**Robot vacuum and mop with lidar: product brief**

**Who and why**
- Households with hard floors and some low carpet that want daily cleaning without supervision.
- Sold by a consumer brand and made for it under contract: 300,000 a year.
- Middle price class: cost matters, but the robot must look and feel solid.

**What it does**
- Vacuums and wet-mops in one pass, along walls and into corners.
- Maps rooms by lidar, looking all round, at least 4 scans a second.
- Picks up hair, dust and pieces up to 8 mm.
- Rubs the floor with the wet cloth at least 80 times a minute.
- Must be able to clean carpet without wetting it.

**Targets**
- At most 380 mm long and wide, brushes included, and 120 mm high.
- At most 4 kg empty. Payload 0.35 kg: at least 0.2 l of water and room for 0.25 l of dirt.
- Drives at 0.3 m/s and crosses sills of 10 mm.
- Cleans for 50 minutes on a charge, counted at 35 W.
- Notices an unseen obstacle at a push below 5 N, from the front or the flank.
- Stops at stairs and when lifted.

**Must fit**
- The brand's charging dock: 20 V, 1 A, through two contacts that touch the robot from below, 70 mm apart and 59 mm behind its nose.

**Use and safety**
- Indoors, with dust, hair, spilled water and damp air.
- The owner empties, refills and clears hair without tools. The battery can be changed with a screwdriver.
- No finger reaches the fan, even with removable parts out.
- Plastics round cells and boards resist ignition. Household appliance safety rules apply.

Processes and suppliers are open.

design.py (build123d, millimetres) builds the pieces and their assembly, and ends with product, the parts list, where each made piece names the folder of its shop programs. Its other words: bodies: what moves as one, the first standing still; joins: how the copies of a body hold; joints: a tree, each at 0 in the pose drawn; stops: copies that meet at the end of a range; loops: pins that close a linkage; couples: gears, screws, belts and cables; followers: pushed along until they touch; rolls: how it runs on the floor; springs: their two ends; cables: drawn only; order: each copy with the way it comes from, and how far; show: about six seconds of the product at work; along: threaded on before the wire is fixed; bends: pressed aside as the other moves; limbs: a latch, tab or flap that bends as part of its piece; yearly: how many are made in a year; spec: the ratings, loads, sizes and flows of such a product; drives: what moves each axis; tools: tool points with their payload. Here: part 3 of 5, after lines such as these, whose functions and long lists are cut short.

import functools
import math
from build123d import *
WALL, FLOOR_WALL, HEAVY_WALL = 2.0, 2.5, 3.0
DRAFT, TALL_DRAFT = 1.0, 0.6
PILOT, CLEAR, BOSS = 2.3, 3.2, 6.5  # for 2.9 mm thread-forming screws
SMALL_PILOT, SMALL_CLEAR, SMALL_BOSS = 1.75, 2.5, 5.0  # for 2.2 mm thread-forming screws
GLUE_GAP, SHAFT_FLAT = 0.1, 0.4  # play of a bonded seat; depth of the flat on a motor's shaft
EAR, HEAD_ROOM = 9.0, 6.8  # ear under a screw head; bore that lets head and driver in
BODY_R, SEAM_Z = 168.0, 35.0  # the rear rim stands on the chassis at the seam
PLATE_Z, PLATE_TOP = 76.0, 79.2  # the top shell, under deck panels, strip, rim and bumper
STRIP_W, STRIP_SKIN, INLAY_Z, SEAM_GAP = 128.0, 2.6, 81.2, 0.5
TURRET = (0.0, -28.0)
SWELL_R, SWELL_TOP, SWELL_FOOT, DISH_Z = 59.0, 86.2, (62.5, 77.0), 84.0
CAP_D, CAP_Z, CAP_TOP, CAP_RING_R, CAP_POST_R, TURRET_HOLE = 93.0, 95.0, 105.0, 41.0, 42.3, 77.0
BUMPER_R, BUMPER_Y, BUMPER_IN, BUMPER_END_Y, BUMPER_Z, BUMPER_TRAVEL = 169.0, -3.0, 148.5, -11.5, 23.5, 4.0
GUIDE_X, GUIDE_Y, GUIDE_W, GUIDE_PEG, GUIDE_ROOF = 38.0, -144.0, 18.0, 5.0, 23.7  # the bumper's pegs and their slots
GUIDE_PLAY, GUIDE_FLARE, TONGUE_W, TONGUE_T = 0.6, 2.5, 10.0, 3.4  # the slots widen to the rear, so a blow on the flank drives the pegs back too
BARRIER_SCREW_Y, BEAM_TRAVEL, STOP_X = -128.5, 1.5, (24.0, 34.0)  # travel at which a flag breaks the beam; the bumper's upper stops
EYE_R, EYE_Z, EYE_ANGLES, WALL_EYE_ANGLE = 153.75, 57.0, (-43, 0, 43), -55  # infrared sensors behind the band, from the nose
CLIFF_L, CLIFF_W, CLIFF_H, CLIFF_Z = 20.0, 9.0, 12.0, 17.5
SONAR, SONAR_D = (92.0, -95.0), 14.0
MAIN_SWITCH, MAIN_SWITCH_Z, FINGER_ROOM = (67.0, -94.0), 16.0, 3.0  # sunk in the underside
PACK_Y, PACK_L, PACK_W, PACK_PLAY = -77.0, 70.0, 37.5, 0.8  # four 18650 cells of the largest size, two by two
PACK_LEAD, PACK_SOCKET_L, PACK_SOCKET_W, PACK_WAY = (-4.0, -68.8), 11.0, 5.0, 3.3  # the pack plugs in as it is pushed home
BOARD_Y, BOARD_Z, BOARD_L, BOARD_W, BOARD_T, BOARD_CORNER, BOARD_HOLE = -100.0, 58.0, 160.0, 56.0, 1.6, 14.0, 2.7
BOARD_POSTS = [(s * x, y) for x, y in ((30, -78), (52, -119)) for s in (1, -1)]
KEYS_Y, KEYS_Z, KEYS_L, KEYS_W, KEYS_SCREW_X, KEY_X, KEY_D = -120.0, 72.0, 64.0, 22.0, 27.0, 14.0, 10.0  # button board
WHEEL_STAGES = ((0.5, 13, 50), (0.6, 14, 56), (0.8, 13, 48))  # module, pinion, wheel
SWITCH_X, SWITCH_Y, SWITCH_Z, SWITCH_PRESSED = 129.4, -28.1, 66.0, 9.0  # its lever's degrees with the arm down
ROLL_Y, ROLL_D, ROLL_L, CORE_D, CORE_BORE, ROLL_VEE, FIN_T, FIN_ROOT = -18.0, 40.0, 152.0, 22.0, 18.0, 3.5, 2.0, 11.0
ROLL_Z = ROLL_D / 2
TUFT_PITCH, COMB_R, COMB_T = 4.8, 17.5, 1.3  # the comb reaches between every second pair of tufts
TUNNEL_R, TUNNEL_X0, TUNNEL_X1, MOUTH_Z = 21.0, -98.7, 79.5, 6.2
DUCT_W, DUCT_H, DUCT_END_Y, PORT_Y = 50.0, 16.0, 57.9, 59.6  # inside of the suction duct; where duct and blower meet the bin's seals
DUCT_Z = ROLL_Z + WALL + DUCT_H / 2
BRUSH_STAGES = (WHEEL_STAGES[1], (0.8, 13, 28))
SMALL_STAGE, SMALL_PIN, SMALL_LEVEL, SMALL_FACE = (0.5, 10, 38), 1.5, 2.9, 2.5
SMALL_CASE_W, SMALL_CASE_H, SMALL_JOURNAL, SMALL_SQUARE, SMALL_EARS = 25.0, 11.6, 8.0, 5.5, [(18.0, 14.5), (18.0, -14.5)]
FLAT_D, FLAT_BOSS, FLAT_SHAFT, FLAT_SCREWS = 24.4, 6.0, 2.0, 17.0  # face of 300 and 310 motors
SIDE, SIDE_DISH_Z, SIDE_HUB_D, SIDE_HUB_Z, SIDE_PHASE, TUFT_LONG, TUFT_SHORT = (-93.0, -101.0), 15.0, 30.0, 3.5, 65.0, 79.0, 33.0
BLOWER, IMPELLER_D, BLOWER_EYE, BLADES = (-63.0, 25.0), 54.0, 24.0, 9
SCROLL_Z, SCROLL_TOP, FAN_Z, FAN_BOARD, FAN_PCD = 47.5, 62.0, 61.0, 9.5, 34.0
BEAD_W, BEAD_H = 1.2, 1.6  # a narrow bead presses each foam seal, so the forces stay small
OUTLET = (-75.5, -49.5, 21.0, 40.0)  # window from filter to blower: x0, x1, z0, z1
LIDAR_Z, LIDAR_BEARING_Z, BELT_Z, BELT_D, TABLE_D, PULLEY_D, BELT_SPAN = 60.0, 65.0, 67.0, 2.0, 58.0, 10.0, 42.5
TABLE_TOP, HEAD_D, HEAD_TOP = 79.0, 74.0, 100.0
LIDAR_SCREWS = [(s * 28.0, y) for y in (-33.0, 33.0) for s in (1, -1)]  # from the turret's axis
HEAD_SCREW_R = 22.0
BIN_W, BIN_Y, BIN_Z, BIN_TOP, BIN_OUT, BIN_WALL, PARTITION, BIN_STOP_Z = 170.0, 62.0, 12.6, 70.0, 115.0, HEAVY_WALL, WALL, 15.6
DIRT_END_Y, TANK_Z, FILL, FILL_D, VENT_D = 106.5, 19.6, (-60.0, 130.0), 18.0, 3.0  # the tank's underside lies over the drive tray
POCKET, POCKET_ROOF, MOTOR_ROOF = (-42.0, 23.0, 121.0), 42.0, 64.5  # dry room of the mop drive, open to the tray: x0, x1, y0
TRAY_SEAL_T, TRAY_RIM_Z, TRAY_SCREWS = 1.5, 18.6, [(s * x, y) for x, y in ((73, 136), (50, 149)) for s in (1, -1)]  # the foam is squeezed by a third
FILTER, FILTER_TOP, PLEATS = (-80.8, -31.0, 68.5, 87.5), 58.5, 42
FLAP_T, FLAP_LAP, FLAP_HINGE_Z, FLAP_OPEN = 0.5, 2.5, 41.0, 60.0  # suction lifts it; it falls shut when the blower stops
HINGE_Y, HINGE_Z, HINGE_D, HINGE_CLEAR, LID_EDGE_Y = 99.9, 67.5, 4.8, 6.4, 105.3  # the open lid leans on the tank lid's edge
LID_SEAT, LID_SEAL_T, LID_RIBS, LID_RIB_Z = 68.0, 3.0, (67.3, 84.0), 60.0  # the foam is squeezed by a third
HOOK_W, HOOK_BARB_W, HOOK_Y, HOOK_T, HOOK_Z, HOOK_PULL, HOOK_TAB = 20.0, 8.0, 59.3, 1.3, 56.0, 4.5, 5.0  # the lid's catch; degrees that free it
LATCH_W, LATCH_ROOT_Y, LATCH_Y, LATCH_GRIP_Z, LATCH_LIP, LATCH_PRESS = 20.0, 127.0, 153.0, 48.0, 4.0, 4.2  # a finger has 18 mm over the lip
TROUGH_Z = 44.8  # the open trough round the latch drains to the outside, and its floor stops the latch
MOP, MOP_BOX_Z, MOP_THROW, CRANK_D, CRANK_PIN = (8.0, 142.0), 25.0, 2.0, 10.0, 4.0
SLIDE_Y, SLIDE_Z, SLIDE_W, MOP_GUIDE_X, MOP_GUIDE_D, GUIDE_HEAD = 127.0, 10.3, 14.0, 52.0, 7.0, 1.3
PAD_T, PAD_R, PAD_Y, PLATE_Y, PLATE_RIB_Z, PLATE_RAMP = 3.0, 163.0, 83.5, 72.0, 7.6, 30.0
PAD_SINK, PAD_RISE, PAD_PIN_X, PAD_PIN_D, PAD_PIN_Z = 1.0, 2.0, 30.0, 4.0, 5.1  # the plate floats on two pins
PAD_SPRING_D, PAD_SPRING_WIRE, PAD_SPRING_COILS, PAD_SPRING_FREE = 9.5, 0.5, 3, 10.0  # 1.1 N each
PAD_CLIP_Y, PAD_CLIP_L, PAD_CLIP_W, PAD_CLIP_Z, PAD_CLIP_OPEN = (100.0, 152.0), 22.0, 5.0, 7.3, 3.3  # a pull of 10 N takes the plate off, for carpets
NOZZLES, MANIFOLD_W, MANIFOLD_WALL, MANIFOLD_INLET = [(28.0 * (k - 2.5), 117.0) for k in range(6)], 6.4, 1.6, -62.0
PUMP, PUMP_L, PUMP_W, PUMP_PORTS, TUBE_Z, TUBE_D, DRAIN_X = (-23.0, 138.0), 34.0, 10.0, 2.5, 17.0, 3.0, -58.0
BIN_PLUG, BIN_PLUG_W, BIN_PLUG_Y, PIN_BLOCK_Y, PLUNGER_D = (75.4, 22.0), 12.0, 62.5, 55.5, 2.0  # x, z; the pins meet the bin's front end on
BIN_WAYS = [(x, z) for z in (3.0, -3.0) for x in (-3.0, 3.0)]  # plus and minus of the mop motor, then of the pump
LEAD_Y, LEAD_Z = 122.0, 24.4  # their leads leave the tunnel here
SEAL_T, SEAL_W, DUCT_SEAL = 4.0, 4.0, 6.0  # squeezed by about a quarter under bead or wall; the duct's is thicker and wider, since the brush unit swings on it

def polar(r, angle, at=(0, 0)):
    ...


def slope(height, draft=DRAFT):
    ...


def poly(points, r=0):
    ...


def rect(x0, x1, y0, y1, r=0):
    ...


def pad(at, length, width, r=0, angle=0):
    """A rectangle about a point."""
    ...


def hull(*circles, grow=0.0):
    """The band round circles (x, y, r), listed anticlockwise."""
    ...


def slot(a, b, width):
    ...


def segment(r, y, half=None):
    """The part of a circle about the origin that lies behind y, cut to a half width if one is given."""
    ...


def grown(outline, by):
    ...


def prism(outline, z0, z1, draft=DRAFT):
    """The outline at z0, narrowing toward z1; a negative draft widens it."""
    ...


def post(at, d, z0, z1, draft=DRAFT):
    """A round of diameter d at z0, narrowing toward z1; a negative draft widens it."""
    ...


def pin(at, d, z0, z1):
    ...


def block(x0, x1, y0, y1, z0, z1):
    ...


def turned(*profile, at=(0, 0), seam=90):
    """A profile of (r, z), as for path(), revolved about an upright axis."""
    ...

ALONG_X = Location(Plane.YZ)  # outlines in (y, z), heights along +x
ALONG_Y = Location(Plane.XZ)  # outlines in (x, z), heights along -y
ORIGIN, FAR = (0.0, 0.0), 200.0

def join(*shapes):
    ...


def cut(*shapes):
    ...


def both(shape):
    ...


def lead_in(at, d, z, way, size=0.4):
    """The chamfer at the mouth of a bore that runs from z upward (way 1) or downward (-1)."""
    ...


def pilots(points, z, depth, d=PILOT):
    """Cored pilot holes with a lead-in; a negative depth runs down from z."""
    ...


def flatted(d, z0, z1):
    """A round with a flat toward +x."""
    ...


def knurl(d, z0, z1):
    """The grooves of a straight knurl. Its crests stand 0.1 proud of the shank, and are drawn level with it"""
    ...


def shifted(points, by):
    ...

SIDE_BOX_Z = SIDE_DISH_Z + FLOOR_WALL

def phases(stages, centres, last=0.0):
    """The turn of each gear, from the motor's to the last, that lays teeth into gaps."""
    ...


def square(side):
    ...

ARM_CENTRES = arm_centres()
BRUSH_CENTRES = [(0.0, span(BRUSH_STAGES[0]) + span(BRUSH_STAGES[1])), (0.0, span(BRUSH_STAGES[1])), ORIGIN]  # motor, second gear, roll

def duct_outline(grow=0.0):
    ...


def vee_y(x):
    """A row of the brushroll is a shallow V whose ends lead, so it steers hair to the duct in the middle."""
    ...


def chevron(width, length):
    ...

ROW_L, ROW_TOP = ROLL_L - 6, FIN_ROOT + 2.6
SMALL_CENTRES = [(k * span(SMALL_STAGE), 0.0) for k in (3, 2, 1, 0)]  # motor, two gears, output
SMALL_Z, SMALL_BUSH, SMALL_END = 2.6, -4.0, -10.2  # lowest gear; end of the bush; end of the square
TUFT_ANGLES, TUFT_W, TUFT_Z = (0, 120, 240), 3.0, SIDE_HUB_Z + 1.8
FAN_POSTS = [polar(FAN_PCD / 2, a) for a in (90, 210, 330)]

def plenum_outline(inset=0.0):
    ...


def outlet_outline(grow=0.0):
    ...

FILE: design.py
def make_impeller_shroud():
    r, eye = IMPELLER_D / 2, BLOWER_EYE / 2 - 0.6
    with BuildPart() as shroud:
        with BuildSketch(Plane.XZ):
            with BuildLine():
                Polyline((eye - 0.8, 0.8), (eye, 0.8), (eye, 0), (r, 0), (r, -1.2), (eye + 0.1, -1.2), (eye, -3.2), (eye - 1.1, -3.2), (eye - 1.1, 0),
                         close=True)  # the collar centres it in the blades
            make_face()
        revolve(axis=Axis.Z)
    return shroud.part


def seal_outline(name):
    """Outside and inside of a foam seal."""
    inner = {"foot": plenum_outline(SEAL_W), "outlet": outlet_outline(), "inlet": duct_outline()}[name]
    return grown(inner, DUCT_SEAL if name == "inlet" else SEAL_W), inner


def foam_seal(name, thick=SEAL_T):
    outer, inner = seal_outline(name)
    with BuildPart() as seal:
        extrude(outer, thick, dir=(0, 0, 1))
        extrude(inner, thick, dir=(0, 0, 1), mode=Mode.SUBTRACT)
    return seal.part


def make_blower_seal():
    return foam_seal("foot")


def make_inlet_seal():
    return foam_seal("inlet", DUCT_SEAL)


def make_outlet_seal():
    return foam_seal("outlet")


# ================================================================ lidar drive, drawn about the turret's axis
LIDAR_MOTOR = (0.0, BELT_SPAN)
LIDAR_MOTOR_SCREWS = [(s * FLAT_SCREWS / 2, BELT_SPAN) for s in (1, -1)]
HEAD_SCREWS = [polar(HEAD_SCREW_R, a) for a in (90, 210, 330)]
BEARING_TOP, COUPLER_D, TEETH_R, TEETH_TOP = LIDAR_BEARING_Z + 7, 15.0, 25.2, LIDAR_Z + WALL + 5


def reader_outline(gap=0.0):
    """The head's angle sensor, which looks down on the teeth."""
    return pad(polar(TEETH_R - 0.8, 30), 4 + 2 * gap, 5 + 2 * gap, angle=30)


def make_lidar_base():
    top, (a, b, c, d) = LIDAR_Z + WALL, LIDAR_SCREWS
    with BuildPart() as base:
        join(prism(hull((*b, EAR / 2), (*a, EAR / 2), (*c, EAR / 2), (*LIDAR_MOTOR, 13), (*d, EAR / 2)), LIDAR_Z, top))
        join(post(ORIGIN, 23, top, LIDAR_BEARING_Z), pin(ORIGIN, 20 - GLUE_GAP, LIDAR_BEARING_Z, BEARING_TOP))  # spigot of bearing 6804
        chamfer(base.edges().group_by(Axis.Z)[-1], 0.4)
        join([prism(pad(polar(TEETH_R, 24 * k), 1.4, 5 if k else 2.5, angle=24 * k), top, TEETH_TOP) for k in range(15)])  # encoder teeth; the short one marks zero
        cut(post(ORIGIN, COUPLER_D + 0.1, top, BEARING_TOP, -TALL_DRAFT), pin(ORIGIN, 9, LIDAR_Z, top), [pin(p, CLEAR, LIDAR_Z, top) for p in LIDAR_SCREWS])
        cut(pin(LIDAR_MOTOR, FLAT_BOSS + 0.1, LIDAR_Z, top), [pin(p, 2.2, LIDAR_Z, top) for p in LIDAR_MOTOR_SCREWS])
    return base.part


def make_lidar_table():
    under, foot = TABLE_TOP - WALL, BELT_Z - 3
    foot_d = TABLE_D + 2 * slope(BELT_Z - foot, TALL_DRAFT)
    with BuildPart() as table:
        join(post(ORIGIN, foot_d, foot, TABLE_TOP, TALL_DRAFT), post(ORIGIN, TABLE_D + 3, foot, BELT_Z - 1.6))  # drum, and the belt's flange
        cut(post(ORIGIN, TABLE_D - 3.4, foot, under, TALL_DRAFT))
        join(post(ORIGIN, 36.4, under, LIDAR_BEARING_Z, TALL_DRAFT))
        cut(pin(ORIGIN, 32 + GLUE_GAP, foot, BEARING_TOP), lead_in(ORIGIN, 32 + GLUE_GAP, LIDAR_BEARING_Z, 1),
            post(ORIGIN, 30, BEARING_TOP, TABLE_TOP))  # seat of bearing 6804
        cut([pin(p, 2.2, under, TABLE_TOP) for p in HEAD_SCREWS], prism(reader_outline(0.3), under, TABLE_TOP, 0))
    return table.part


def make_lidar_pulley():
    r, w = PULLEY_D / 2, BELT_D / 2 + 0.05
    with BuildPart() as pulley:
        join(turned((0, -3), (3, -3), (3, -2.2), (r + 2, -2.2), (r + 2, -1.4), (r + w, -w), [r, 0], (r + w, w), (r + 2, 1.4), (r + 2, 2.2), (0, 2.2)))
        cut(flatted(FLAT_SHAFT - 0.06, -3, 3), lead_in(ORIGIN, FLAT_SHAFT - 0.06, -3, 1, 0.3))
    return pulley.part


# ================================================================ bin, tank and mop
LID_TOP = BIN_TOP + WALL
BIN_FLOOR, TANK_Y, TANK_FLOOR, TRAY_FLOOR = BIN_Z + BIN_WALL, DIRT_END_Y + PARTITION, TANK_Z + FLOOR_WALL, BIN_Z + WALL
MOP_EARS = shifted([(-x, y) for x, y in SMALL_EARS], MOP)
MOP_GUIDES, PAD_PINS = [[(s * x, SLIDE_Y) for s in (1, -1)] for x in (MOP_GUIDE_X, PAD_PIN_X)]
PAD_CLIPS = [Location((0, y, 0), turn) for y, turn in zip(PAD_CLIP_Y, (180, 0))]  # y runs away from the slide's end
TRAY_HEAD_Z, PLATE_FACE, PAD_SPRING_SEAT = TANK_Z - 2.2, PAD_T + FLOOR_WALL, SLIDE_Z + 1
DRAIN = (DRAIN_X, PUMP[1] + PUMP_PORTS)
HINGE_R = LID_TOP - HINGE_Z
LID_OPEN = round(2 * math.degrees(math.atan2(LID_EDGE_Y - HINGE_Y, HINGE_R)) - 0.05, 1)


def front_face(y, z):
    """A face that leans as the bin's front does, and passes through this point; its heights run toward the nose."""
    return Pos(0, y, z) * Rot(TALL_DRAFT, 0, 0) * Pos(0, 0, -z) * ALONG_Y


FLAP_FACE = front_face(BIN_Y + BIN_WALL + FLAP_T, BIN_TOP)


def bin_outline(inset=0.0, front=BIN_Y):
    return segment(BODY_R - 0.2 - inset, front + inset, BIN_W / 2 - inset)


def trough_outline(grow=0.0):
    return rect(-LATCH_W / 2 - 2 - grow, LATCH_W / 2 + 2 + grow, LATCH_ROOT_Y - 1.5 - grow, FAR, 2 + grow)


def bin_windows():
    """Dirt comes in through the first; air leaves, filtered, through the second."""
    return [ALONG_Y * prism(seal_outline(name)[1], -BIN_Y - 5, 30 - BIN_Y, -TALL_DRAFT) for name in ("inlet", "outlet")]


def bin_notches():
    """Room for the latch and a finger, for the lid's seal, and the seats of its trunnions."""
    return [prism(trough_outline(), BIN_TOP, TROUGH_Z, TALL_DRAFT),
            prism(rect(-BIN_W / 2 - 5, BIN_W / 2 + 5, BIN_Y - 6, HINGE_Y - HINGE_CLEAR + 0.3), LID_SEAT - BEAD_H, BIN_TOP, -DRAFT),
            ALONG_X * prism(slot((HINGE_Y, HINGE_Z), (HINGE_Y, LID_TOP), HINGE_D + 0.2), -BIN_W / 2 - 3, BIN_W / 2 + 3, 0)]


def drive_room(wall=0.0):
    """Under the tank, and the pocket that rises into it; grown by a wall."""
    x0, x1, y0 = POCKET
    rear = post(ORIGIN, 2 * (BODY_R - 0.4 - BIN_WALL + wall), TANK_Z, BIN_TOP, TALL_DRAFT)
    tower = lambda x, top: prism(rect(x0 - wall, x + wall, y0 - wall, FAR, 2 + wall), TANK_Z, top + 1.4 * wall, TALL_DRAFT) & rear
    return [prism(rect(-FAR, FAR, TANK_Y - wall, FAR), TANK_Z + 1.25 * wall, 0, -TALL_DRAFT), tower(x1, POCKET_ROOF), tower(-LATCH_W / 2 - 2 - WALL, MOTOR_ROOF)]


def lead_tunnel():
    """From the seat of the contact pads, through the dirt chamber and into the tank's floor."""
    x, z = BIN_PLUG
    return ALONG_Y * (prism(pad(BIN_PLUG, BIN_PLUG_W, BIN_PLUG_W), -BIN_PLUG_Y - 4, 30 - BIN_Y, -TALL_DRAFT)
                      + prism(rect(x - 5, x + 5.6, z - 5.6, z + 5.4), -BIN_PLUG_Y - 4, 0.5 - DIRT_END_Y, TALL_DRAFT)
                      + prism(rect(x - 4.4, x + 5, TANK_FLOOR, z + 4.9), 0.5 - DIRT_END_Y, -LEAD_Y - 3, TALL_DRAFT))


def lead_outlet(grow=0.0):
    return prism(pad((BIN_PLUG[0], LEAD_Y - 0.5), 7 + grow, 6 + grow), TANK_Z, TANK_FLOOR + 0.6)


def make_bin_body():
    """Dirt chamber and tank. Nothing but the tank's drain joins either to the dry room of the drive."""
    half, (fx0, fx1, _, fy1), (plug_x, plug_z) = BIN_W / 2 - BIN_WALL, FILTER, BIN_PLUG
    room = lambda outline: prism(outline, BIN_TOP, BIN_FLOOR, TALL_DRAFT)
    wall = lambda *sides, top, foot=BIN_FLOOR: prism(rect(*sides), foot, top, TALL_DRAFT)
    rim = lambda inset: prism(rect(inset - BIN_W / 2, BIN_W / 2 - inset, BIN_Y + inset, HINGE_Y - HINGE_CLEAR + 0.4 + FAR * (inset > BEAD_W)), LID_SEAT - BEAD_H, LID_SEAT, 0)
    lead_up = ALONG_X * prism(poly([(fy1 - 1, 40), (fy1 + 1.7, 51), (fy1 - 1, 51)]), -FAR, FAR, 0)
    with BuildPart() as body:
        join(prism(bin_outline(), BIN_TOP, BIN_Z, TALL_DRAFT))
        cut(room(rect(-half, half, BIN_Y + BIN_WALL, DIRT_END_Y, 1.5)))
        cut(room(bin_outline(BIN_WALL, TANK_Y - BIN_WALL)).cut(*drive_room(WALL), prism(trough_outline(WALL), BIN_TOP, TROUGH_Z - 1, -TALL_DRAFT)))  # tank
        join([wall(x, x + 4.6, fy1, fy1 + 2.8, top=50) - lead_up for x in (fx0 - 1.6, fx1 - 2.6)])  # these wedge the filter's seal against the front wall
        join(wall(fx1 + 0.2, fx1 + 2.4, fy1 - 8, fy1 + 2.8, top=46))
        join(both(wall(56, half + 1, POCKET[2] - 3, POCKET[2] - 0.6, top=BIN_TOP - 8, foot=TANK_FLOOR)))  # baffles against sloshing
        join(wall(plug_x - 7.6, half + 1, BIN_Y + 1.5, LEAD_Y + 5, top=plug_z + 7.7))
        join([post(p, BOSS, TANK_FLOOR, TANK_Z + 10.8) for p in TRAY_SCREWS + MOP_GUIDES])
        cut(drive_room(), bin_windows(), bin_notches(), lead_tunnel(), lead_outlet(), pilots(TRAY_SCREWS + MOP_GUIDES, TANK_Z, 9))
        cut(pin(DRAIN, 3.3, TANK_Z, TANK_FLOOR), pin(DRAIN, 4.6, TANK_Z, TANK_Z + 1.3))  # seat of O-ring 3 x 1
        join(rim(BEAD_W) - rim(2 * BEAD_W))  # the bead under the lid's seal
        join(prism(rect(-HOOK_W / 2, HOOK_W / 2, HOOK_Y + HOOK_T + 0.2, BIN_Y + 1), LID_SEAT, HOOK_Z, TALL_DRAFT))  # the lid's hook catches under this
    return body.part


def latch_width():
    """The latch's drafted sides."""
    return prism(pad((0, LATCH_Y), LATCH_W, 40), BIN_TOP, LATCH_GRIP_Z - 1, TALL_DRAFT) + prism(pad((0, LATCH_Y), LATCH_W, 40), BIN_TOP, PLATE_Z, TALL_DRAFT)


def make_tank_lid():
    """Welded on before the drive goes in; its tongue is the latch of the whole bin."""
    w, grip, lip = LATCH_W / 2, LATCH_GRIP_Z, LATCH_GRIP_Z + WALL + LATCH_LIP
    latch = poly([(LATCH_Y - 5, LID_TOP), (LATCH_Y - 0.8, LID_TOP + 1.8), (LATCH_Y, LID_TOP + 1.8), (LATCH_Y + 0.05, LID_TOP), (LATCH_Y + 1.8, LID_TOP),
                  (LATCH_Y + 2.1, grip + WALL), (BODY_R - 3.3, grip + WALL), (BODY_R - 3.2, lip), (BODY_R - 1.6, lip),  # a lip to pull on
                  (BODY_R - 1.5, grip), (LATCH_Y, grip), (LATCH_Y - 0.3, BIN_TOP), (LATCH_Y - 5, BIN_TOP)])
    tank = lambda inset, draft: (prism(bin_outline(BIN_WALL + inset, TANK_Y - BIN_WALL), BIN_TOP, BIN_TOP - 1.5, draft)
                                 - prism(trough_outline(WALL + inset), BIN_TOP, BIN_TOP - 1.5, -draft))
    with BuildPart() as lid:
        join(prism(bin_outline(0, LID_EDGE_Y), BIN_TOP, LID_TOP), both(prism(rect(BIN_W / 2 - BIN_WALL, BIN_W / 2, HINGE_Y - HINGE_R, DIRT_END_Y), BIN_TOP, LID_TOP)))
        cut(both(prism(rect(w, w + 1.5, LATCH_ROOT_Y, FAR, 0.7), BIN_TOP, LID_TOP, 0)), block(-w - 1, w + 1, LATCH_Y - 1, FAR, BIN_TOP, LID_TOP))
        join((ALONG_X * prism(latch, -LATCH_W, LATCH_W, 0)) & latch_width(), post(FILL, FILL_D + 4, BIN_TOP, BIN_TOP - 4))
        join(tank(-0.02, TALL_DRAFT) - tank(1.4, 0))  # shear joint all round the tank; the 0.3 that melts is drawn as welded
        cut(post(FILL, FILL_D, BIN_TOP - 4, LID_TOP, -TALL_DRAFT), prism(hull((*FILL, FILL_D / 2 + 2.6), (FILL[0] + 21, FILL[1], 6)), LID_TOP - 1, LID_TOP, 0))
    return lid.part


def hook_window():
    """Over the barb, for the mould."""
    return prism(rect(-HOOK_BARB_W / 2, HOOK_BARB_W / 2, HOOK_Y + HOOK_T - 0.1, BIN_Y + 1), LID_TOP, HOOK_Z - 0.1, TALL_DRAFT)


def hook_tab():
    """The catch's end, turned out for a finger."""
    y, z = HOOK_Y, HOOK_Z - 3.5
    tab = poly([(y + 0.2, z + 1.6), (y + HOOK_T - 0.3, z + 1.6), (y + HOOK_T - 0.2, z), (y - HOOK_TAB + 1, z - HOOK_TAB), (y - HOOK_TAB, z - HOOK_TAB + 1.2)])
    return ALONG_X * prism(tab, 0.5 - HOOK_W / 2, HOOK_W / 2 - 0.5, 0)


def make_bin_lid():
    inner, axis, back, w = BIN_W / 2 - BIN_WALL - 0.4, (HINGE_Y, HINGE_Z), HOOK_Y + HOOK_T, HOOK_W / 2
    barb = poly([(back - 0.6, LID_TOP), (back - 0.6, HOOK_Z - 3.5), (back - 0.2, HOOK_Z - 3.5), (back + 0.9, HOOK_Z - 0.7), (back + 0.9, HOOK_Z - 0.1),
                 (back + 0.1, HOOK_Z - 0.1), (back + 0.1, LID_TOP)])
    with BuildPart() as lid:
        join(prism(rect(-BIN_W / 2, BIN_W / 2, BIN_Y, HINGE_Y - HINGE_CLEAR, 1), BIN_TOP, LID_TOP))
        chamfer(lid.edges().group_by(Axis.Z)[-1], 0.8)  # leads it into the bay
        join(block(-inner, inner, HINGE_Y - 8, HINGE_Y, BIN_TOP, LID_TOP), [prism(pad((0, y), 2 * inner - 2, 1.8), BIN_TOP, LID_RIB_Z, TALL_DRAFT) for y in LID_RIBS])
        barrel = ALONG_X * (pin(axis, 2 * HINGE_R, -inner, inner) - pin(axis, 2 * (HINGE_R - WALL), -inner, inner))
        join(barrel & block(-inner, inner, HINGE_Y, FAR, HINGE_Z, FAR))  # it turns on the hinge seal
        cheek = ALONG_X * prism(slot(axis, (HINGE_Y - HINGE_R, BIN_TOP), 2 * HINGE_R - 0.4), 0, FAR, 0)
        cheek &= prism(rect(inner - 3, inner, HINGE_Y - 5, HINGE_Y + 5), BIN_TOP + 0.5, HINGE_Z - 5, TALL_DRAFT)
        join(both(cheek), both(ALONG_X * pin(axis, HINGE_D, inner - 1, BIN_W / 2 - 0.3)))
        # the catch, and beside it the two stops of the shut lid
        join(prism(rect(-w, w, HOOK_Y, BIN_Y + 1), BIN_TOP, LID_TOP), prism(rect(-w, w, HOOK_Y, back), BIN_TOP, HOOK_Z - 3.5, TALL_DRAFT), hook_tab())
        join(both(prism(rect(w - 4, w, back - 0.5, BIN_Y), BIN_TOP, LID_SEAT, TALL_DRAFT)), ALONG_X * prism(barb, 0.3 - HOOK_BARB_W / 2, HOOK_BARB_W / 2 - 0.3, 0))
        cut(hook_window())
    return lid.part


def make_lid_seal():
    """Lies on the bead round the dirt chamber."""
    x, front, end, wide = BIN_W / 2 - 0.2, BIN_Y + 0.2, HINGE_Y - HINGE_CLEAR - 0.2, SEAL_W
    outline = poly([(-x, front), (x, front), (x, end), (x - wide, end), (x - wide, front + wide), (wide - x, front + wide), (wide - x, end), (-x, end)], 1.5)
    with BuildPart() as seal:
        extrude(outline, LID_SEAL_T, dir=(0, 0, 1))
    return seal.part


def make_hinge_seal():
    with BuildPart() as seal:
        with BuildSketch():
            RectangleRounded(BIN_W - 2 * BIN_WALL - 3, SEAL_W, 1.5)
        extrude(amount=LID_SEAL_T)
    return seal.part


def make_inlet_flap():
    """Hangs inside the dirt inlet, from a strip that is bonded to the wall."""
    x = DUCT_W / 2 + FLAP_LAP
    with BuildPart() as flap:
        join(FLAP_FACE * prism(rect(-x, x, DUCT_Z - DUCT_H / 2 - FLAP_LAP, FLAP_HINGE_Z + 6, 2), 0, FLAP_T, 0))
    return flap.part


def make_fill_plug():
    r = FILL_D / 2
    with BuildPart() as plug:
        with BuildSketch(Plane.XZ):
            with BuildLine():
                Polyline((VENT_D / 2, 1), (r + 2, 1), (r + 2.3, 0), (r + 0.25, 0), (r + 0.2, -4), (r - 0.6, -5), (r - 1.7, -5), (r - 1.8, -0.6), (VENT_D / 2, -0.6),
                         close=True)  # the air valve sits in the middle
            make_face()
        revolve(axis=Axis.Z)
        join(prism(slot((r + 1, 0), (r + 8, 0), 7), 0, 1))  # pull tab
    return plug.part


def tray_outline(inset=0.0):
    edge = slope(BIN_TOP - TANK_Z, TALL_DRAFT)
    return bin_outline(edge + inset, TANK_Y + 0.3 - edge)


def manifold_outline(inset=0.0):
    (x0, y), (x1, _) = NOZZLES[0], NOZZLES[-1]
    return slot((x0 - 1, y), (x1 + 1, y), MANIFOLD_W - 2 * inset)

def make_drive_tray():
    """Carries gearbox, pump and manifold, and is screwed under the tank, so they can be reached."""
    with BuildPart() as tray:
        join(prism(tray_outline(), TRAY_RIM_Z, BIN_Z, TALL_DRAFT))
        cut(prism(tray_outline(WALL - 0.2), TRAY_RIM_Z, TRAY_FLOOR))
        join([post(p, HEAD_ROOM + 2.6, TRAY_FLOOR, TANK_Z) for p in TRAY_SCREWS], [post(p, BOSS + 0.5, TRAY_FLOOR, TANK_Z) for p in MOP_GUIDES])
        join([post(p, BOSS, MOP_BOX_Z, TRAY_FLOOR, -TALL_DRAFT) for p in MOP_EARS], post(MOP, SMALL_JOURNAL + 8, TRAY_FLOOR, MOP_BOX_Z, TALL_DRAFT))
        join([prism(pad((PUMP[0] - 4, PUMP[1] + s * (PUMP_W / 2 + 0.8)), PUMP_L / 2, 1.4), TRAY_FLOOR, TRAY_FLOOR + 3) for s in (1, -1)])  # the pump's seat
        join([post(p, 3.2, BIN_Z, BIN_Z - 1.5, 10) for p in NOZZLES])
        join(prism(manifold_outline(MANIFOLD_WALL - 0.02), TRAY_FLOOR, TRAY_FLOOR + 1))  # the manifold's shear joint, drawn as welded
        cut([post(p, HEAD_ROOM - 0.6, BIN_Z, TRAY_HEAD_Z) for p in TRAY_SCREWS], [pin(p, CLEAR, BIN_Z, TANK_Z) for p in TRAY_SCREWS + MOP_GUIDES])
        cut(post(MOP, SMALL_JOURNAL + 4.3, MOP_BOX_Z, TRAY_FLOOR, TALL_DRAFT), pin(MOP, CRANK_D + 0.6, BIN_Z, TRAY_FLOOR), pilots(MOP_EARS, MOP_BOX_Z, -10.4))
        cut([pin(p, 1, BIN_Z - 1.5, TRAY_FLOOR + 1) for p in NOZZLES])  # far narrower than the manifold, so each gets its share
    return tray.part


def make_tray_seal():
    with BuildPart() as seal:
        extrude(tray_outline(), TRAY_SEAL_T, dir=(0, 0, 1))
        extrude(tray_outline(SEAL_W), TRAY_SEAL_T, dir=(0, 0, 1), mode=Mode.SUBTRACT)
        fillet(seal.edges().filter_by(Axis.Z), 1.5)
    return seal.part


def manifold_bore(past=0.0):
    y = NOZZLES[0][1]
    return ALONG_Y * pin((MANIFOLD_INLET, TUBE_Z), 1, -y - 1, -y - MANIFOLD_W / 2 - 4 - past)


def make_manifold():
    """A channel that is welded on the tray, over its nozzles."""
    y = NOZZLES[0][1]
    with BuildPart() as manifold:
        join([prism(manifold_outline(), TUBE_Z, z) for z in (TRAY_FLOOR, TUBE_Z + 2.2)], ALONG_Y * pin((MANIFOLD_INLET, TUBE_Z), 3, -y - 2, -y - MANIFOLD_W / 2 - 4))
        cut(prism(manifold_outline(MANIFOLD_WALL), TRAY_FLOOR, TUBE_Z + 0.9), manifold_bore())
    return manifold.part


def make_eccentric():
    """A crank, drawn at its height; its pin runs in the slot of the mop slide."""
    foot, seat, top = BIN_Z + 0.2, MOP_BOX_Z + SMALL_END, MOP_BOX_Z + SMALL_BUSH - 0.4
    with BuildPart() as crank:
        join(post(ORIGIN, CRANK_D, foot, top, TALL_DRAFT), pin((0, MOP_THROW), CRANK_PIN, foot, SLIDE_Z + 0.1))
        cut(prism(square(SMALL_SQUARE - 0.2), seat, top, -TALL_DRAFT))
    return crank.part


def guide_slot(at, width):
    return slot((at[0] - MOP_THROW - 0.1, at[1]), (at[0] + MOP_THROW + 0.1, at[1]), width)


def pad_clips(outline, z0, z1):
    """A profile (y, z) at both of the pad plate's clips, cut to their width, which narrows from z0 to z1."""
    shape = (ALONG_X * prism(poly(outline), -PAD_CLIP_W, PAD_CLIP_W, 0)) & prism(pad(ORIGIN, PAD_CLIP_W, 20), z0, z1, TALL_DRAFT)
    return [place * shape for place in PAD_CLIPS]


def make_mop_slide():
    """The crank drives it to and fro under the tray; the pad plate floats on its pins and hangs from its toes."""
    x, y0, y1, (front, back), z = MOP_GUIDE_X + 10, SLIDE_Y - SLIDE_W / 2, SLIDE_Y + SLIDE_W / 2, PAD_CLIP_Y, PAD_CLIP_Z
    outline = poly([(-x, y0), (-8, y0), (-8, front), (8, front), (8, y0), (x, y0), (x, y1), (MOP[0] + 8, y1), (MOP[0] + 8, back), (-8, back), (-8, y1), (-x, y1)], 2)
    toe = [(-1.8, SLIDE_Z), (-1.7, PAD_PIN_Z), (0.2, PAD_PIN_Z), (1, z - 1.4), (1, z - 1), (0, z), (0, SLIDE_Z)]
    with BuildPart() as slide:
        join(prism(outline, SLIDE_Z, SLIDE_Z + WALL, 0), pad_clips(toe, SLIDE_Z, PAD_PIN_Z))
        cut([pin(p, PAD_SPRING_D + 1.4, SLIDE_Z, PAD_SPRING_SEAT) - pin(p, PAD_SPRING_D - 2 * PAD_SPRING_WIRE, SLIDE_Z, PAD_SPRING_SEAT) for p in PAD_PINS])  # these grip the springs
        join([post(p, PAD_PIN_D, SLIDE_Z, PAD_PIN_Z + 0.5, TALL_DRAFT) + post(p, PAD_PIN_D - 0.1, PAD_PIN_Z + 0.5, PAD_PIN_Z, 45) for p in PAD_PINS])
        cut([prism(guide_slot(p, MOP_GUIDE_D + 0.2), SLIDE_Z, BIN_Z, 0) for p in MOP_GUIDES])
        cut(prism(pad(MOP, CRANK_PIN + 0.2, CRANK_PIN + 2 * MOP_THROW + 1, 1), SLIDE_Z, BIN_Z, 0))
    return slide.part


def plate_underside():
    """All below the pad plate: a ramp at the front leads a sill down to the lip that shields the pad's edge."""
    lip, tip = PAD_T - 1.6, PLATE_RIB_Z - 1
    knee = PLATE_Y + slope(tip - lip, 90 - PLATE_RAMP)
    return ALONG_X * prism(poly([(0, -FAR), (FAR, -FAR), (FAR, PAD_T), (PAD_Y - 0.3, PAD_T), (PAD_Y - 0.4, lip), (knee, lip), (PLATE_Y, tip), (0, tip)]), -FAR, FAR, 0)


def make_pad_plate():
    z, top, end = PAD_CLIP_Z + PAD_SINK, PLATE_FACE, PAD_CLIP_W / 2
    barb = [(1.25, z - 1.25), (0.2, z - 0.2), (0.2, z + 0.2), (1.4, z + 1.9), (3.4, z + 1.9), (3.5, z - 1.25)]
    dish = poly([(PLATE_Y + 2.4, PLATE_RIB_Z), (PLATE_Y + 6, top), (FAR, top), (FAR, PLATE_RIB_Z)])
    reach = lambda at: math.sqrt((PAD_R - 1) ** 2 - at * at)
    with BuildPart() as plate:
        join(prism(segment(PAD_R, PLATE_Y), PLATE_RIB_Z, 0))
        cut(plate_underside(), (ALONG_X * prism(dish, -FAR, FAR, 0)) & post(ORIGIN, 2 * (PAD_R - WALL), PLATE_RIB_Z, top))
        join([prism(rect(-reach(y), reach(y), y - 0.8, y + 0.8), top, PLATE_RIB_Z) for y in (90, 109)])
        join([prism(rect(x - 0.8, x + 0.8, PLATE_Y + 2, reach(x)), top, PLATE_RIB_Z) for x in (-110, -78, 78, 110)])
        join([post(p, PAD_PIN_D + 3.4, top, SLIDE_Z - PAD_RISE) for p in PAD_PINS])
        cut([post(p, PAD_PIN_D + 0.3, SLIDE_Z - PAD_RISE, PAD_T, -TALL_DRAFT) for p in PAD_PINS])
        cut([prism(guide_slot(p, 6), PAD_T, top, 0) for p in NOZZLES], [prism(guide_slot(p, 7), PAD_T, top, 0) for p in MOP_GUIDES])
        # the clips: an arm in a window, and on its end a barb
        cut([place * prism(rect(-PAD_CLIP_L, end + 1.5, -3, 5.6), PAD_T, top, 0) for place in PAD_CLIPS])
        join([place * prism(rect(-PAD_CLIP_L - 3, end + 0.1, 1.2, 3.6), PAD_T, z - 1.2, TALL_DRAFT) for place in PAD_CLIPS], pad_clips(barb, PAD_T, BIN_Z))
    return plate.part


def make_pad_spring():
    """Drawn as a tube"""
    return ring(PAD_SPRING_D - 2 * PAD_SPRING_WIRE, PAD_SPRING_D, PAD_SPRING_SEAT - PLATE_FACE)


def make_plate_guide():
    with BuildPart() as guide:
        Cylinder(6.5, GUIDE_HEAD, align=(Align.CENTER, Align.CENTER, Align.MIN))
        Cylinder(MOP_GUIDE_D / 2, GUIDE_HEAD + 0.2 + BIN_Z - SLIDE_Z, align=(Align.CENTER, Align.CENTER, Align.MIN))
        Hole(CLEAR / 2)
    return guide.part


def make_mop_pad():
    with BuildPart() as cloth:
        extrude(segment(PAD_R, PAD_Y), PAD_T, dir=(0, 0, 1))
        fillet(cloth.edges().filter_by(Axis.Z), 3)
    return cloth.part


# ================================================================ boards
def board_outline():
    x, y, c = BOARD_L / 2, BOARD_W / 2, BOARD_CORNER
    return [(-x, y), (-x, c - y), (c - x, -y), (x - c, -y), (x, c - y), (x, y)]


def make_main_board():
    with BuildPart() as board:
        with BuildSketch():
            Polygon(*board_outline(), align=None)
            with Locations(*shifted(BOARD_POSTS, (0, -BOARD_Y))):
                Circle(BOARD_HOLE / 2, mode=Mode.SUBTRACT)
        extrude(amount=BOARD_T)
    return board.part


def make_button_board():
    with BuildPart() as board:
        with BuildSketch():
            Rectangle(KEYS_L, KEYS_W)
            with GridLocations(2 * KEYS_SCREW_X, 0, 2, 1):
                Circle(BOARD_HOLE / 2, mode=Mode.SUBTRACT)
        extrude(amount=BOARD_T)
    return board.part


# ================================================================ bought parts
def pan_screw(d, length, head_d, head_h, point):
    with BuildPart() as screw:
        join(turned((0, -length), (d * (0.1 if point else 0.38), -length), (d / 2, d * (0.8 if point else 0.12) - length), (d / 2, 0), (head_d / 2, 0),
                    (head_d / 2, 0.5 * head_h), [head_d * 0.43, 0.8 * head_h], (head_d * 0.3, head_h), (0, head_h)))
        cut([prism(pad(ORIGIN, head_d / 2, d / 5, angle=a), head_h, 0.4 * head_h, 0) for a in (0, 90)])
    return screw.part


@functools.cache
def tapping_screw(d, length):
    return pan_screw(d, length, 1.9 * d, 0.83 * d, True)


@functools.cache
def machine_screw(d, length):
    return pan_screw(d, length, 2 * d, 0.82 * d, False)


@functools.cache
def dowel(d, length):
    with BuildPart() as dowel_pin:
        Cylinder(d / 2, length, align=(Align.CENTER, Align.CENTER, Align.MIN))
        chamfer(dowel_pin.edges().filter_by(GeomType.CIRCLE), d / 10)
    return dowel_pin.part


@functools.cache
def knurled_pin(d, length, z0, z1):
    with BuildPart() as knurled:
        join(dowel(d, length))
        cut(knurl(d, z0, z1))
    return knurled.part


def ring(inner, outer, height):
    with BuildPart() as part:
        with BuildSketch():
            Circle(outer / 2)
            Circle(inner / 2, mode=Mode.SUBTRACT)
        extrude(amount=height)
    return part.part


def bearing_rings(bore, outside, width):
    split = bore + 0.32 * (outside - bore)
    return ring(bore, split, width), ring(split + 0.1, outside, width)


def make_e_clip():
    with BuildPart() as clip:
        join(ring(3.2, 7, 0.6))
        cut(block(1, 5, -1.3, 1.3, 0, 1))
    return clip.part


def can_motor(d, length, boss, boss_h, shaft, screws, thread, encoder=False):
    """The face lies on z = 0, the can below it."""
    with BuildPart() as motor:
        join(pin(ORIGIN, d, 0, 4 - length))
        fillet(motor.edges().group_by(Axis.Z)[-1], 0.9)
        join(pin(ORIGIN, d - 1, 4 - length, -length), pin(ORIGIN, boss, 0, boss_h), pin(ORIGIN, boss, -length, -length - 2))
        if encoder:
            join(pin(ORIGIN, d - 1.7, -length - 2, -length - 3.2), pin(ORIGIN, 13, -length - 3.2, -length - 7),
                 block(7.5, 11.5, -4, 4, -length - 3.2, -length - 7))  # board, magnet, plug
        else:
            join([block(s * d / 3 - 0.2, s * d / 3 + 0.2, -1.3, 1.3, -length, -length - 3) for s in (1, -1)])
        cut(pin(ORIGIN, shaft + 0.04, -4, boss_h), [pin((s * screws / 2, 0), thread, 0, -4) for s in (1, -1)])
    return motor.part


def motor_shaft(d, length):
    with BuildPart() as shaft:
        join(pin(ORIGIN, d, -3.9, length))
        chamfer(shaft.edges().group_by(Axis.Z)[-1], 0.2)
        cut(block(d / 2 - SHAFT_FLAT, d, -d, d, 2.2, length))
    return shaft.part


WHEEL_MOTOR_L, BRUSH_MOTOR_L, SMALL_MOTOR_L, LIDAR_MOTOR_L = 32.6, 37.8, 18.3, 12.3


def make_fan_stator():
    with BuildPart() as stator:
        join(prism(poly([(-20, -12), (-13, -19), (13, -19), (20, -12), (20, 14), (6, 21), (-6, 21), (-20, 14)]), FAN_BOARD, FAN_BOARD + 1.6, 0))
        join(pin(ORIGIN, 8, 1.5, FAN_BOARD + 5.1), pin(ORIGIN, 19.5, 2.5, 7.5), block(-6, 6, -19, -13, FAN_BOARD + 1.6, FAN_BOARD + 5.1))  # bearing tube, windings, plug
        cut(pin(ORIGIN, 3.04, 0, FAN_BOARD + 3), [pin(p, 3.5, 0, 20) for p in FAN_POSTS])
    return stator.part


def make_fan_rotor():
    with BuildPart() as rotor:
        join(turned((0, -13), (1.3, -13), (1.5, -12.8), (1.5, 0), (11.4, 0), (11.9, 0.5), (11.9, 8.9), (10, 8.9), (10, 1.4), (1.5, 1.4), (1.5, FAN_BOARD + 2.9),
             (0, FAN_BOARD + 2.9)))
        cut(knurl(3, -9, -2))
    return rotor.part


def make_lidar_head():
    """Laser and line sensor look out through the slot under the cap."""
    z = (SWELL_TOP + CAP_Z) / 2
    with BuildPart() as head:
        join(pin(ORIGIN, HEAD_D, TABLE_TOP, HEAD_TOP))
        fillet(head.edges().group_by(Axis.Z)[-1], 1.5)
        join(pin(ORIGIN, COUPLER_D, TABLE_TOP, TABLE_TOP - 2), prism(reader_outline(), TABLE_TOP, TEETH_TOP + 1.2, 0))  # receiving coil, angle sensor
        cut([ALONG_Y * pin((x, z), d, -HEAD_D / 2 + 9, -HEAD_D) for x, d in ((-13, 6), (12, 8))], [pin(p, 2, TABLE_TOP, TABLE_TOP + 4) for p in HEAD_SCREWS])
    return head.part


def make_lidar_coupler():
    with BuildPart() as coupler:
        join(pin(ORIGIN, COUPLER_D, LIDAR_Z + WALL, TABLE_TOP - 2.8), pin(ORIGIN, 7, LIDAR_Z - 1, LIDAR_Z + WALL))
    return coupler.part


# lidar belt
CORD_D = BELT_D  # cord diameter
CORD_D1 = PULLEY_D + BELT_D  # diameter of pulley 1 at the cord's middle
CORD_D2 = TABLE_D + BELT_D  # diameter of pulley 2 at the cord's middle
CORD_C = BELT_SPAN  # distance between the pulleys' axes


def make_cord_belt():
    a = math.asin((CORD_D1 - CORD_D2) / 2 / CORD_C)  # slope of the runs
    r1, r2 = CORD_D1 / 2, CORD_D2 / 2
    top1, top2 = (r1 * math.sin(a), r1 * math.cos(a)), (CORD_C + r2 * math.sin(a), r2 * math.cos(a))
    with BuildPart() as belt:
        with BuildLine() as middle:
            Line(top1, top2)
            ThreePointArc(top2, (CORD_C + r2, 0), (top2[0], -top2[1]))
            Line((top2[0], -top2[1]), (top1[0], -top1[1]))
            ThreePointArc((top1[0], -top1[1]), (-r1, 0), top1)
        with BuildSketch(Plane(origin=(*top1, 0), z_dir=(math.cos(a), -math.sin(a), 0))):
            Circle(CORD_D / 2)
        sweep(path=middle.wire())
    return belt.part


def make_battery():
    cell = PACK_W / 4
    with BuildPart() as pack:
        join([ALONG_X * pin((y * (cell - 0.1), PACK_W / 2 + z * (cell - 0.1)), 2 * cell + 0.2, -PACK_L / 2 + 2, PACK_L / 2 - 2) for y in (1, -1) for z in (1, -1)])
        join(ALONG_X * prism(pad((0, PACK_W / 2), PACK_W - 4, PACK_W - 4, 7.5), -PACK_L / 2, PACK_L / 2, 0))  # sleeve and end plates
        join(prism(pad((PACK_LEAD[0], PACK_LEAD[1] - PACK_Y), PACK_SOCKET_L, PACK_SOCKET_W), PACK_W - 4, PACK_W, 0))  # contact face
    return pack.part


def make_battery_socket():
    """Holds the three leads, with their sprung ends on the pack's contacts."""
    with BuildPart() as socket:
        join(prism(pad(ORIGIN, PACK_SOCKET_L, PACK_SOCKET_W), 0, 5.5, 0), prism(pad(ORIGIN, PACK_SOCKET_L + 2, PACK_SOCKET_W + 2), 0, 1.3, 0))
        cut([pin((k * PACK_WAY, 0), 2, 0, 6) for k in (-1, 0, 1)])
    return socket.part


# main switch
MAIN_L, MAIN_W, MAIN_RIM, MAIN_DEPTH = 21, 15, 2, 12.5  # rim, and the body behind the panel's front
MAIN_CUT_L, MAIN_CUT_W, MAIN_PANEL_MIN, MAIN_PANEL_MAX = 19.2, 13, 0.8, 2.5  # its cut-out, and the panels that it snaps into
MAIN_TILT, MAIN_TAB_W, MAIN_TAB_L, MAIN_TABS = 10, 4.8, 7.5, (0, 7)


def make_main_housing():
    end = MAIN_CUT_L / 2 - 0.2
    with BuildPart() as housing:
        join(prism(pad(ORIGIN, MAIN_L, MAIN_W, 1), 0, MAIN_RIM, 0))
        chamfer(housing.faces().sort_by(Axis.Z)[-1].edges(), 0.5)
        join(prism(pad(ORIGIN, MAIN_CUT_L - 0.3, MAIN_CUT_W - 0.3), 0, -MAIN_DEPTH, 0))
        wedge = poly([(end, -MAIN_PANEL_MIN), (end + 0.75, -MAIN_PANEL_MAX - 0.4), (end, -MAIN_DEPTH * 0.65)])
        join(both(ALONG_Y * prism(wedge, -MAIN_CUT_W * 0.22, MAIN_CUT_W * 0.22, 0)))
        cut(prism(pad(ORIGIN, MAIN_CUT_L - 2.3, MAIN_CUT_W - 1.7), -4.6, MAIN_RIM, 0))  # well for the rocker
        cut(ALONG_Y * pin((0, MAIN_RIM / 2), 1.3, 0.4 - MAIN_CUT_W / 2, MAIN_CUT_W / 2 - 0.4))
        join([prism(pad((x, 0), 0.8, MAIN_TAB_W), -MAIN_DEPTH, -MAIN_DEPTH - MAIN_TAB_L, 0) for x in MAIN_TABS])
    return housing.part


def make_main_rocker():
    """Drawn on."""
    r, top, w = MAIN_CUT_L / 2 - 1.3, MAIN_RIM / 2 + 0.3, MAIN_CUT_W / 2 - 1
    vee = poly([(0, top), (-r, top + slope(r, MAIN_TILT)), (-r, -2), (r, -2), (r, top + slope(r, MAIN_TILT))])
    tipped = Pos(0, 0, MAIN_RIM / 2) * Rot(0, MAIN_TILT, 0) * ALONG_Y
    with BuildPart() as rocker:
        join(tipped * (prism(vee, -w, w, 0) & pin(ORIGIN, 2 * r, -w, w)), tipped * pin(ORIGIN, 1.2, -w - 0.55, w + 0.55))
    return rocker.part


# wheel-drop switch
DROP_HX = -5.4  # lever's hinge along x
DROP_HY = 5.3  # lever's hinge above the mounting holes
DROP_REACH = 10.8  # lever's length from its hinge
DROP_LIFT = 12.5  # lever's slope at rest
DROP_WIDE = 3.2  # lever width
DROP_ROLLER = 0  # roller diameter, 0 for a plain lever
DROP_RISE = 0  # roller's axis above the lever
DROP_L = 12.8  # case length
DROP_H = 6.5  # case height
DROP_T = 5.8  # case thickness
DROP_BELOW = 1.5  # mounting holes above the case's foot
DROP_PITCH = 6.5  # between the mounting holes
DROP_HOLE = 2  # mounting hole
DROP_PX = -1.5  # plunger from the middle, along x
DROP_PD = 1.6  # plunger diameter
DROP_TX = [-5.08, 0, 5.08]  # terminals along x
DROP_TERM_W = 1.2  # terminal width
DROP_TERM_L = 3.5  # terminal length
DROP_TERM_T = 0.5  # terminal thickness
DROP_EYE = 0  # hole in the terminal, 0 for none


def make_drop_case():
    top = DROP_H - DROP_BELOW
    with BuildPart() as case:
        with Locations((0, top - DROP_H / 2, DROP_T / 2)):
            Box(DROP_L, DROP_H, DROP_T)
        chamfer(case.edges().filter_by(Axis.Z), 0.4)
        with Locations((-DROP_PITCH / 2, 0, DROP_T / 2), (DROP_PITCH / 2, 0, DROP_T / 2)):
            Cylinder(DROP_HOLE / 2, DROP_T, mode=Mode.SUBTRACT)
        with Locations((DROP_PX, top - 1.4, DROP_T / 2)):
            Box(DROP_PD + 0.9, 2.8, DROP_PD + 0.1, mode=Mode.SUBTRACT)  # the plunger's guide
        with Locations((DROP_HX, DROP_HY, DROP_T / 2)):
            Cylinder(0.65, DROP_WIDE + 0.2, mode=Mode.SUBTRACT)  # groove for the lever's hinge
        with BuildSketch(Plane.XY.offset(DROP_T - 1.2)):
            with Locations((0, top - DROP_H / 2)):
                Rectangle(DROP_L, DROP_H)
                Rectangle(DROP_L - 0.4, DROP_H - 0.4, mode=Mode.SUBTRACT)
        extrude(amount=0.15, mode=Mode.SUBTRACT)  # joint of case and cover
    return case.part


def make_drop_lever():
    under = (DROP_PX - DROP_HX) * math.tan(math.radians(DROP_LIFT)) + DROP_HY  # the lever's height over the plunger
    foot = DROP_H - DROP_BELOW - 1
    with BuildPart() as lever:
        with Locations(Location((DROP_HX, DROP_HY, DROP_T / 2), (0, 0, DROP_LIFT))):
            Cylinder(0.6, DROP_WIDE)  # rolled end, the hinge
            with Locations((DROP_REACH / 2, 0, 0)):
                Box(DROP_REACH, 0.3, DROP_WIDE)
            if DROP_ROLLER:
                with Locations((DROP_REACH, DROP_RISE / 2 + 0.3, DROP_WIDE / 2 - 0.15), (DROP_REACH, DROP_RISE / 2 + 0.3, 0.15 - DROP_WIDE / 2)):
                    Box(2, DROP_RISE + 0.9, 0.3)  # ears
                with Locations((DROP_REACH, DROP_RISE, 0)):
                    Cylinder(DROP_ROLLER / 2, DROP_WIDE - 0.6)
                    Cylinder(0.6, DROP_WIDE + 0.4)
        with Locations(Location((DROP_PX, (under - 0.1 + foot) / 2, DROP_T / 2), (90, 0, 0))):
            Cylinder(DROP_PD / 2, under - 0.1 - foot)  # the plunger, which follows the lever
    return lever.part


def make_drop_terminals():
    with BuildPart() as tabs:
        with Locations(*[(x, -DROP_BELOW - DROP_TERM_L / 2, DROP_T / 2) for x in DROP_TX]):
            Box(DROP_TERM_T, DROP_TERM_L, DROP_TERM_W)
        if DROP_EYE:
            with Locations(*[Location((x, -DROP_BELOW - DROP_TERM_L + 2.2, DROP_T / 2), (0, 90, 0)) for x in DROP_TX]):
                Cylinder(DROP_EYE / 2, 2, mode=Mode.SUBTRACT)
    return tabs.part


def make_light_barrier():
    """Drawn about its screw; the beam crosses the middle of its jaws."""
    beam, jaw, gap = GUIDE_Y + (GUIDE_PEG - 0.8) / 2 + BEAM_TRAVEL - BARRIER_SCREW_Y, 3.0, GUIDE_FLARE + 1.5
    with BuildPart() as barrier:
        join(block(-gap - 3.5, gap + 3.5, beam - jaw, -3.5, 0, 6), prism(rect(-3, 3, -4, 3, 1), 0, 1.6, 0))
        cut(block(-gap, gap, beam - jaw, beam + jaw, 0, 6), pin(ORIGIN, SMALL_CLEAR, 0, 2))
    return barrier.part


def make_cliff_sensor():
    with BuildPart() as sensor:
        join(prism(pad(ORIGIN, CLIFF_L, CLIFF_W, 1), 0, CLIFF_H, 0), prism(pad(ORIGIN, CLIFF_L - 3.4, CLIFF_W - 3.4, 0.5), 0, -2, 0))
        cut([pin((s * 4, 0), 4, -2, -1.5) for s in (1, -1)])
    return sensor.part


def make_eye():
    """Its slot slides over a tab of the chassis; it looks toward -y."""
    with BuildPart() as eye:
        join(prism(rect(-9, 9, -3.5, 3.5, 1), -6.5, 5, 0), [ALONG_Y * pin((s * 4, 0), 5, 3.5, 5) for s in (1, -1)])
        cut(prism(pad(ORIGIN, 9.94, 2.14), SEAM_Z - EYE_Z, 1, TALL_DRAFT))
    return eye.part


def make_sonar():
    with BuildPart() as sonar:
        join(pin(ORIGIN, SONAR_D, 0, 9), pin(ORIGIN, SONAR_D - 2.4, 0, -2))
    return sonar.part


def make_touch_pad():
    return ring(4, KEY_D, INLAY_Z - KEYS_Z - BOARD_T + 0.8)  # it presses on the panel


def collar(y):
    """It anchors a contact in its block."""
    return ALONG_Y * pin(ORIGIN, PLUNGER_D + 1, -y, -y - 1)


def make_spring_pin():
    """A sprung plunger in its barrel, with a solder tail; drawn pressed in by 1.2 of its 2 mm."""
    with BuildPart() as plunger:
        join(ALONG_Y * (pin(ORIGIN, PLUNGER_D, 1.5 - PIN_BLOCK_Y, 0.7 - BIN_PLUG_Y) + post(ORIGIN, PLUNGER_D, 0.7 - BIN_PLUG_Y, 0.02 - BIN_PLUG_Y, 35)),
             collar(PIN_BLOCK_Y + 1.5))
    return plunger.part


def contact_block(y0, y1):
    with BuildPart() as holder:
        join(ALONG_Y * prism(pad(ORIGIN, BIN_PLUG_W - GLUE_GAP, BIN_PLUG_W - GLUE_GAP), -y0, -y1, 0))
        cut([ALONG_Y * pin(p, PLUNGER_D, -y0, -y1) for p in BIN_WAYS], [Pos(x, 0, z) * collar(y0 + 1.5) for x, z in BIN_WAYS])
    return holder.part


def make_contact_stud():
    with BuildPart() as stud:
        join(ALONG_Y * pin(ORIGIN, PLUNGER_D, -BIN_PLUG_Y, -BIN_PLUG_Y - 5.5), collar(BIN_PLUG_Y + 1.5))
    return stud.part


def make_pump():
    with BuildPart() as pump:
        join(prism(pad(ORIGIN, PUMP_L, PUMP_W, 1), TRAY_FLOOR, TRAY_FLOOR + PUMP_W, 0),
             [ALONG_X * pin((s * PUMP_PORTS, TUBE_Z), 2.2, -PUMP_L / 2, -PUMP_L / 2 - 4) for s in (1, -1)])
    return pump.part


def make_drain_elbow():
    """Its stem plugs into the tank as the tray goes on."""
    with BuildPart() as elbow:
        join(prism(pad(ORIGIN, 5, 5, 1), TRAY_FLOOR, TANK_Z - 0.1, 0), pin(ORIGIN, 3, TANK_Z - 0.1, TANK_FLOOR), ALONG_X * pin((0, TUBE_Z), 2.2, 2, 6.5))
        chamfer(elbow.edges().group_by(Axis.Z)[-1], 0.3)
        cut(pin(ORIGIN, 1.6, TUBE_Z - 0.9, TANK_FLOOR), ALONG_X * pin((0, TUBE_Z), 1.3, 0, 6.5))
    return elbow.part


def make_drain_ring():
    with BuildPart() as o_ring:
        Torus(2, 0.5)
    return o_ring.part


def make_air_valve():
    """A duckbill: it lets air in as the pump draws, and shuts on water when the bin is turned over."""
    with BuildPart() as valve:
        join(pin(ORIGIN, VENT_D + 0.2, 1, -0.6), pin(ORIGIN, VENT_D + 2, -0.6, -1.3), post(ORIGIN, VENT_D + 0.2, -1.3, -5, 15))
        cut(post(ORIGIN, VENT_D - 1.2, 1, -4, 8))
    return valve.part


def make_filter():
    """A closed cassette with a pull tab. Behind the pleats lies a mesh that keeps hair off them, drawn as its frame's bars"""
    x0, x1, y0, y1 = FILTER
    z0, z1 = BIN_FLOOR + WALL, FILTER_TOP - WALL
    zigzag = [(x0 + WALL - 0.3 + (x1 - x0 - 2 * WALL + 0.6) * k / PLEATS, y0 + 2.2 if k % 2 else y1 - 3.7) for k in range(PLEATS + 1)]
    with BuildPart() as cassette:
        join(prism(rect(x0, x1, y0, y1), BIN_FLOOR, FILTER_TOP, -TALL_DRAFT), prism(pad(((x0 + x1) / 2, sum(LID_RIBS) / 2), 20, WALL), FILTER_TOP, BIN_TOP - 0.4, 0))
        cut(block(x0 + WALL, x1 - WALL, y0 + 1.2, y1 - 1, z0, z1), ALONG_Y * prism(outlet_outline(), 1 - y0, -y0 - 2, 0))
        cut([prism(pad((x0 + WALL + (x1 - x0 - 2 * WALL) * (k + 0.5) / 4, y1), 10, 4), z0, z1, 0) for k in range(4)])
        join(prism(poly(zigzag + [(x, y + 1.9) for x, y in zigzag[::-1]]), z0, z1, 0))
        x, (sill, lintel), wall = sum(OUTLET[:2]) / 2, OUTLET[2:], BIN_Y + BIN_WALL + slope(BIN_TOP - OUTLET[3], TALL_DRAFT)
        nose = [(y0 + 1, sill - 1), (y0, sill - 1), (y0, lintel - 8), (wall - 0.6, lintel - 1), (wall - 0.6, lintel - 0.6), (wall, lintel - 0.1), (y0 + 1, lintel - 1)]
        join(ALONG_X * prism(poly(nose), x - 2.5, x + 2.5, 0))  # a detent on a tongue: it clicks under the edge of the bin's outlet
    return cassette.part


def make_bristle_row():
    with BuildPart() as row:
        join(prism(chevron(FIN_T, ROW_L), FIN_ROOT, ROW_TOP, 0))
        tufts = [(x, vee_y(x)) for x in (TUFT_PITCH * (k - 14.5) for k in range(30))]
        join([post(p, 1.7, ROW_TOP, ROLL_D / 2, -4) for p in tufts])
    return row.part


def make_wiper():
    z = MOUTH_Z - WALL
    with BuildPart() as wiper:
        join(ALONG_X * prism(poly([(-1.5, z + 0.8), (-1.5, z - 0.4), (0, z - 0.4), (2.7, 0), (3.9, 0), (1.5, z - 0.4), (1.5, z + 0.8)]), -ROLL_L / 2,
             ROLL_L / 2, 0))
    return wiper.part


def tuft(reach):
    """A fan of bristles along +x. Set to reach 2 mm under the floor, they are drawn bent, with their tips lying on it."""
    start, w, lands = SIDE_HUB_D / 2 + 0.5, TUFT_W / 2, reach - 0.27 * (reach - SIDE_HUB_D / 2)
    strand = ALONG_Y * prism(poly([(start - 1, TUFT_Z + 0.3), (start + 1, TUFT_Z + 0.3), (lands, 0), (reach, 0), (reach, 0.8), (lands, 1.1), (start + 1, TUFT_Z + 2.6),
                             (start - 1, TUFT_Z + 2.6)]), -0.25, 0.25, 0)
    with BuildPart() as bristles:
        join(block(7.2, start + 1, -w, w, TUFT_Z, TUFT_Z + TUFT_W), [strand.rotate(Axis((8, 0, 0), (0, 0, 1)), 2.6 * k) for k in range(-3, 4)])
    return bristles.part


# ================================================================ places
SIDES = (1, -1)  # the robot's left, then its right
FLIP = Rot(180, 0, 0)
DECK_PANELS = [Location(), Rot(0, 0, 180)]
BRUSH_CASE = Pos(TUNNEL_X1, ROLL_Y, ROLL_Z) * ALONG_X
ROLL = Pos(0, ROLL_Y, ROLL_Z)
IDLE_END = ROLL * Rot(0, 0, 180) * ALONG_X  # z runs out of the roll's idle end
SMALL_BOXES = [Pos(*SIDE, SIDE_BOX_Z), Location((*MOP, MOP_BOX_Z), 180)]
FAN, LIDAR, BUMPER = Pos(*BLOWER), Pos(*TURRET), Pos(0, BUMPER_Y)
BIN_FACE, FILTER_FACE = front_face(BIN_Y, BIN_TOP), front_face(FILTER[2], BIN_FLOOR)
HINGE_FACE = Pos(0, DIRT_END_Y, BIN_TOP) * Rot(-TALL_DRAFT, 0, 0) * Pos(0, 0, -BIN_TOP) * ALONG_Y  # the dirt chamber's rear wall
SWITCHES = [Pos(SWITCH_X, SWITCH_Y, SWITCH_Z + DROP_T) * FLIP, Pos(-SWITCH_X, SWITCH_Y, SWITCH_Z) * Rot(0, 0, 180)]
ROCKER = Pos(*MAIN_SWITCH, MAIN_SWITCH_Z) * Rot(0, 0, 90) * FLIP
ARM_TURNS = phases(WHEEL_STAGES, ARM_CENTRES)
BRUSH_TURNS = phases(BRUSH_STAGES, BRUSH_CENTRES)
SMALL_TURNS = [phases([SMALL_STAGE] * 3, SMALL_CENTRES, last) for last in (SIDE_PHASE, 0)]
BOARD_TOP = BOARD_Z + BOARD_T
BIN_PINS = shifted(BIN_WAYS, BIN_PLUG)  # x, z
GUIDE_Z = SLIDE_Z - 0.2 - GUIDE_HEAD
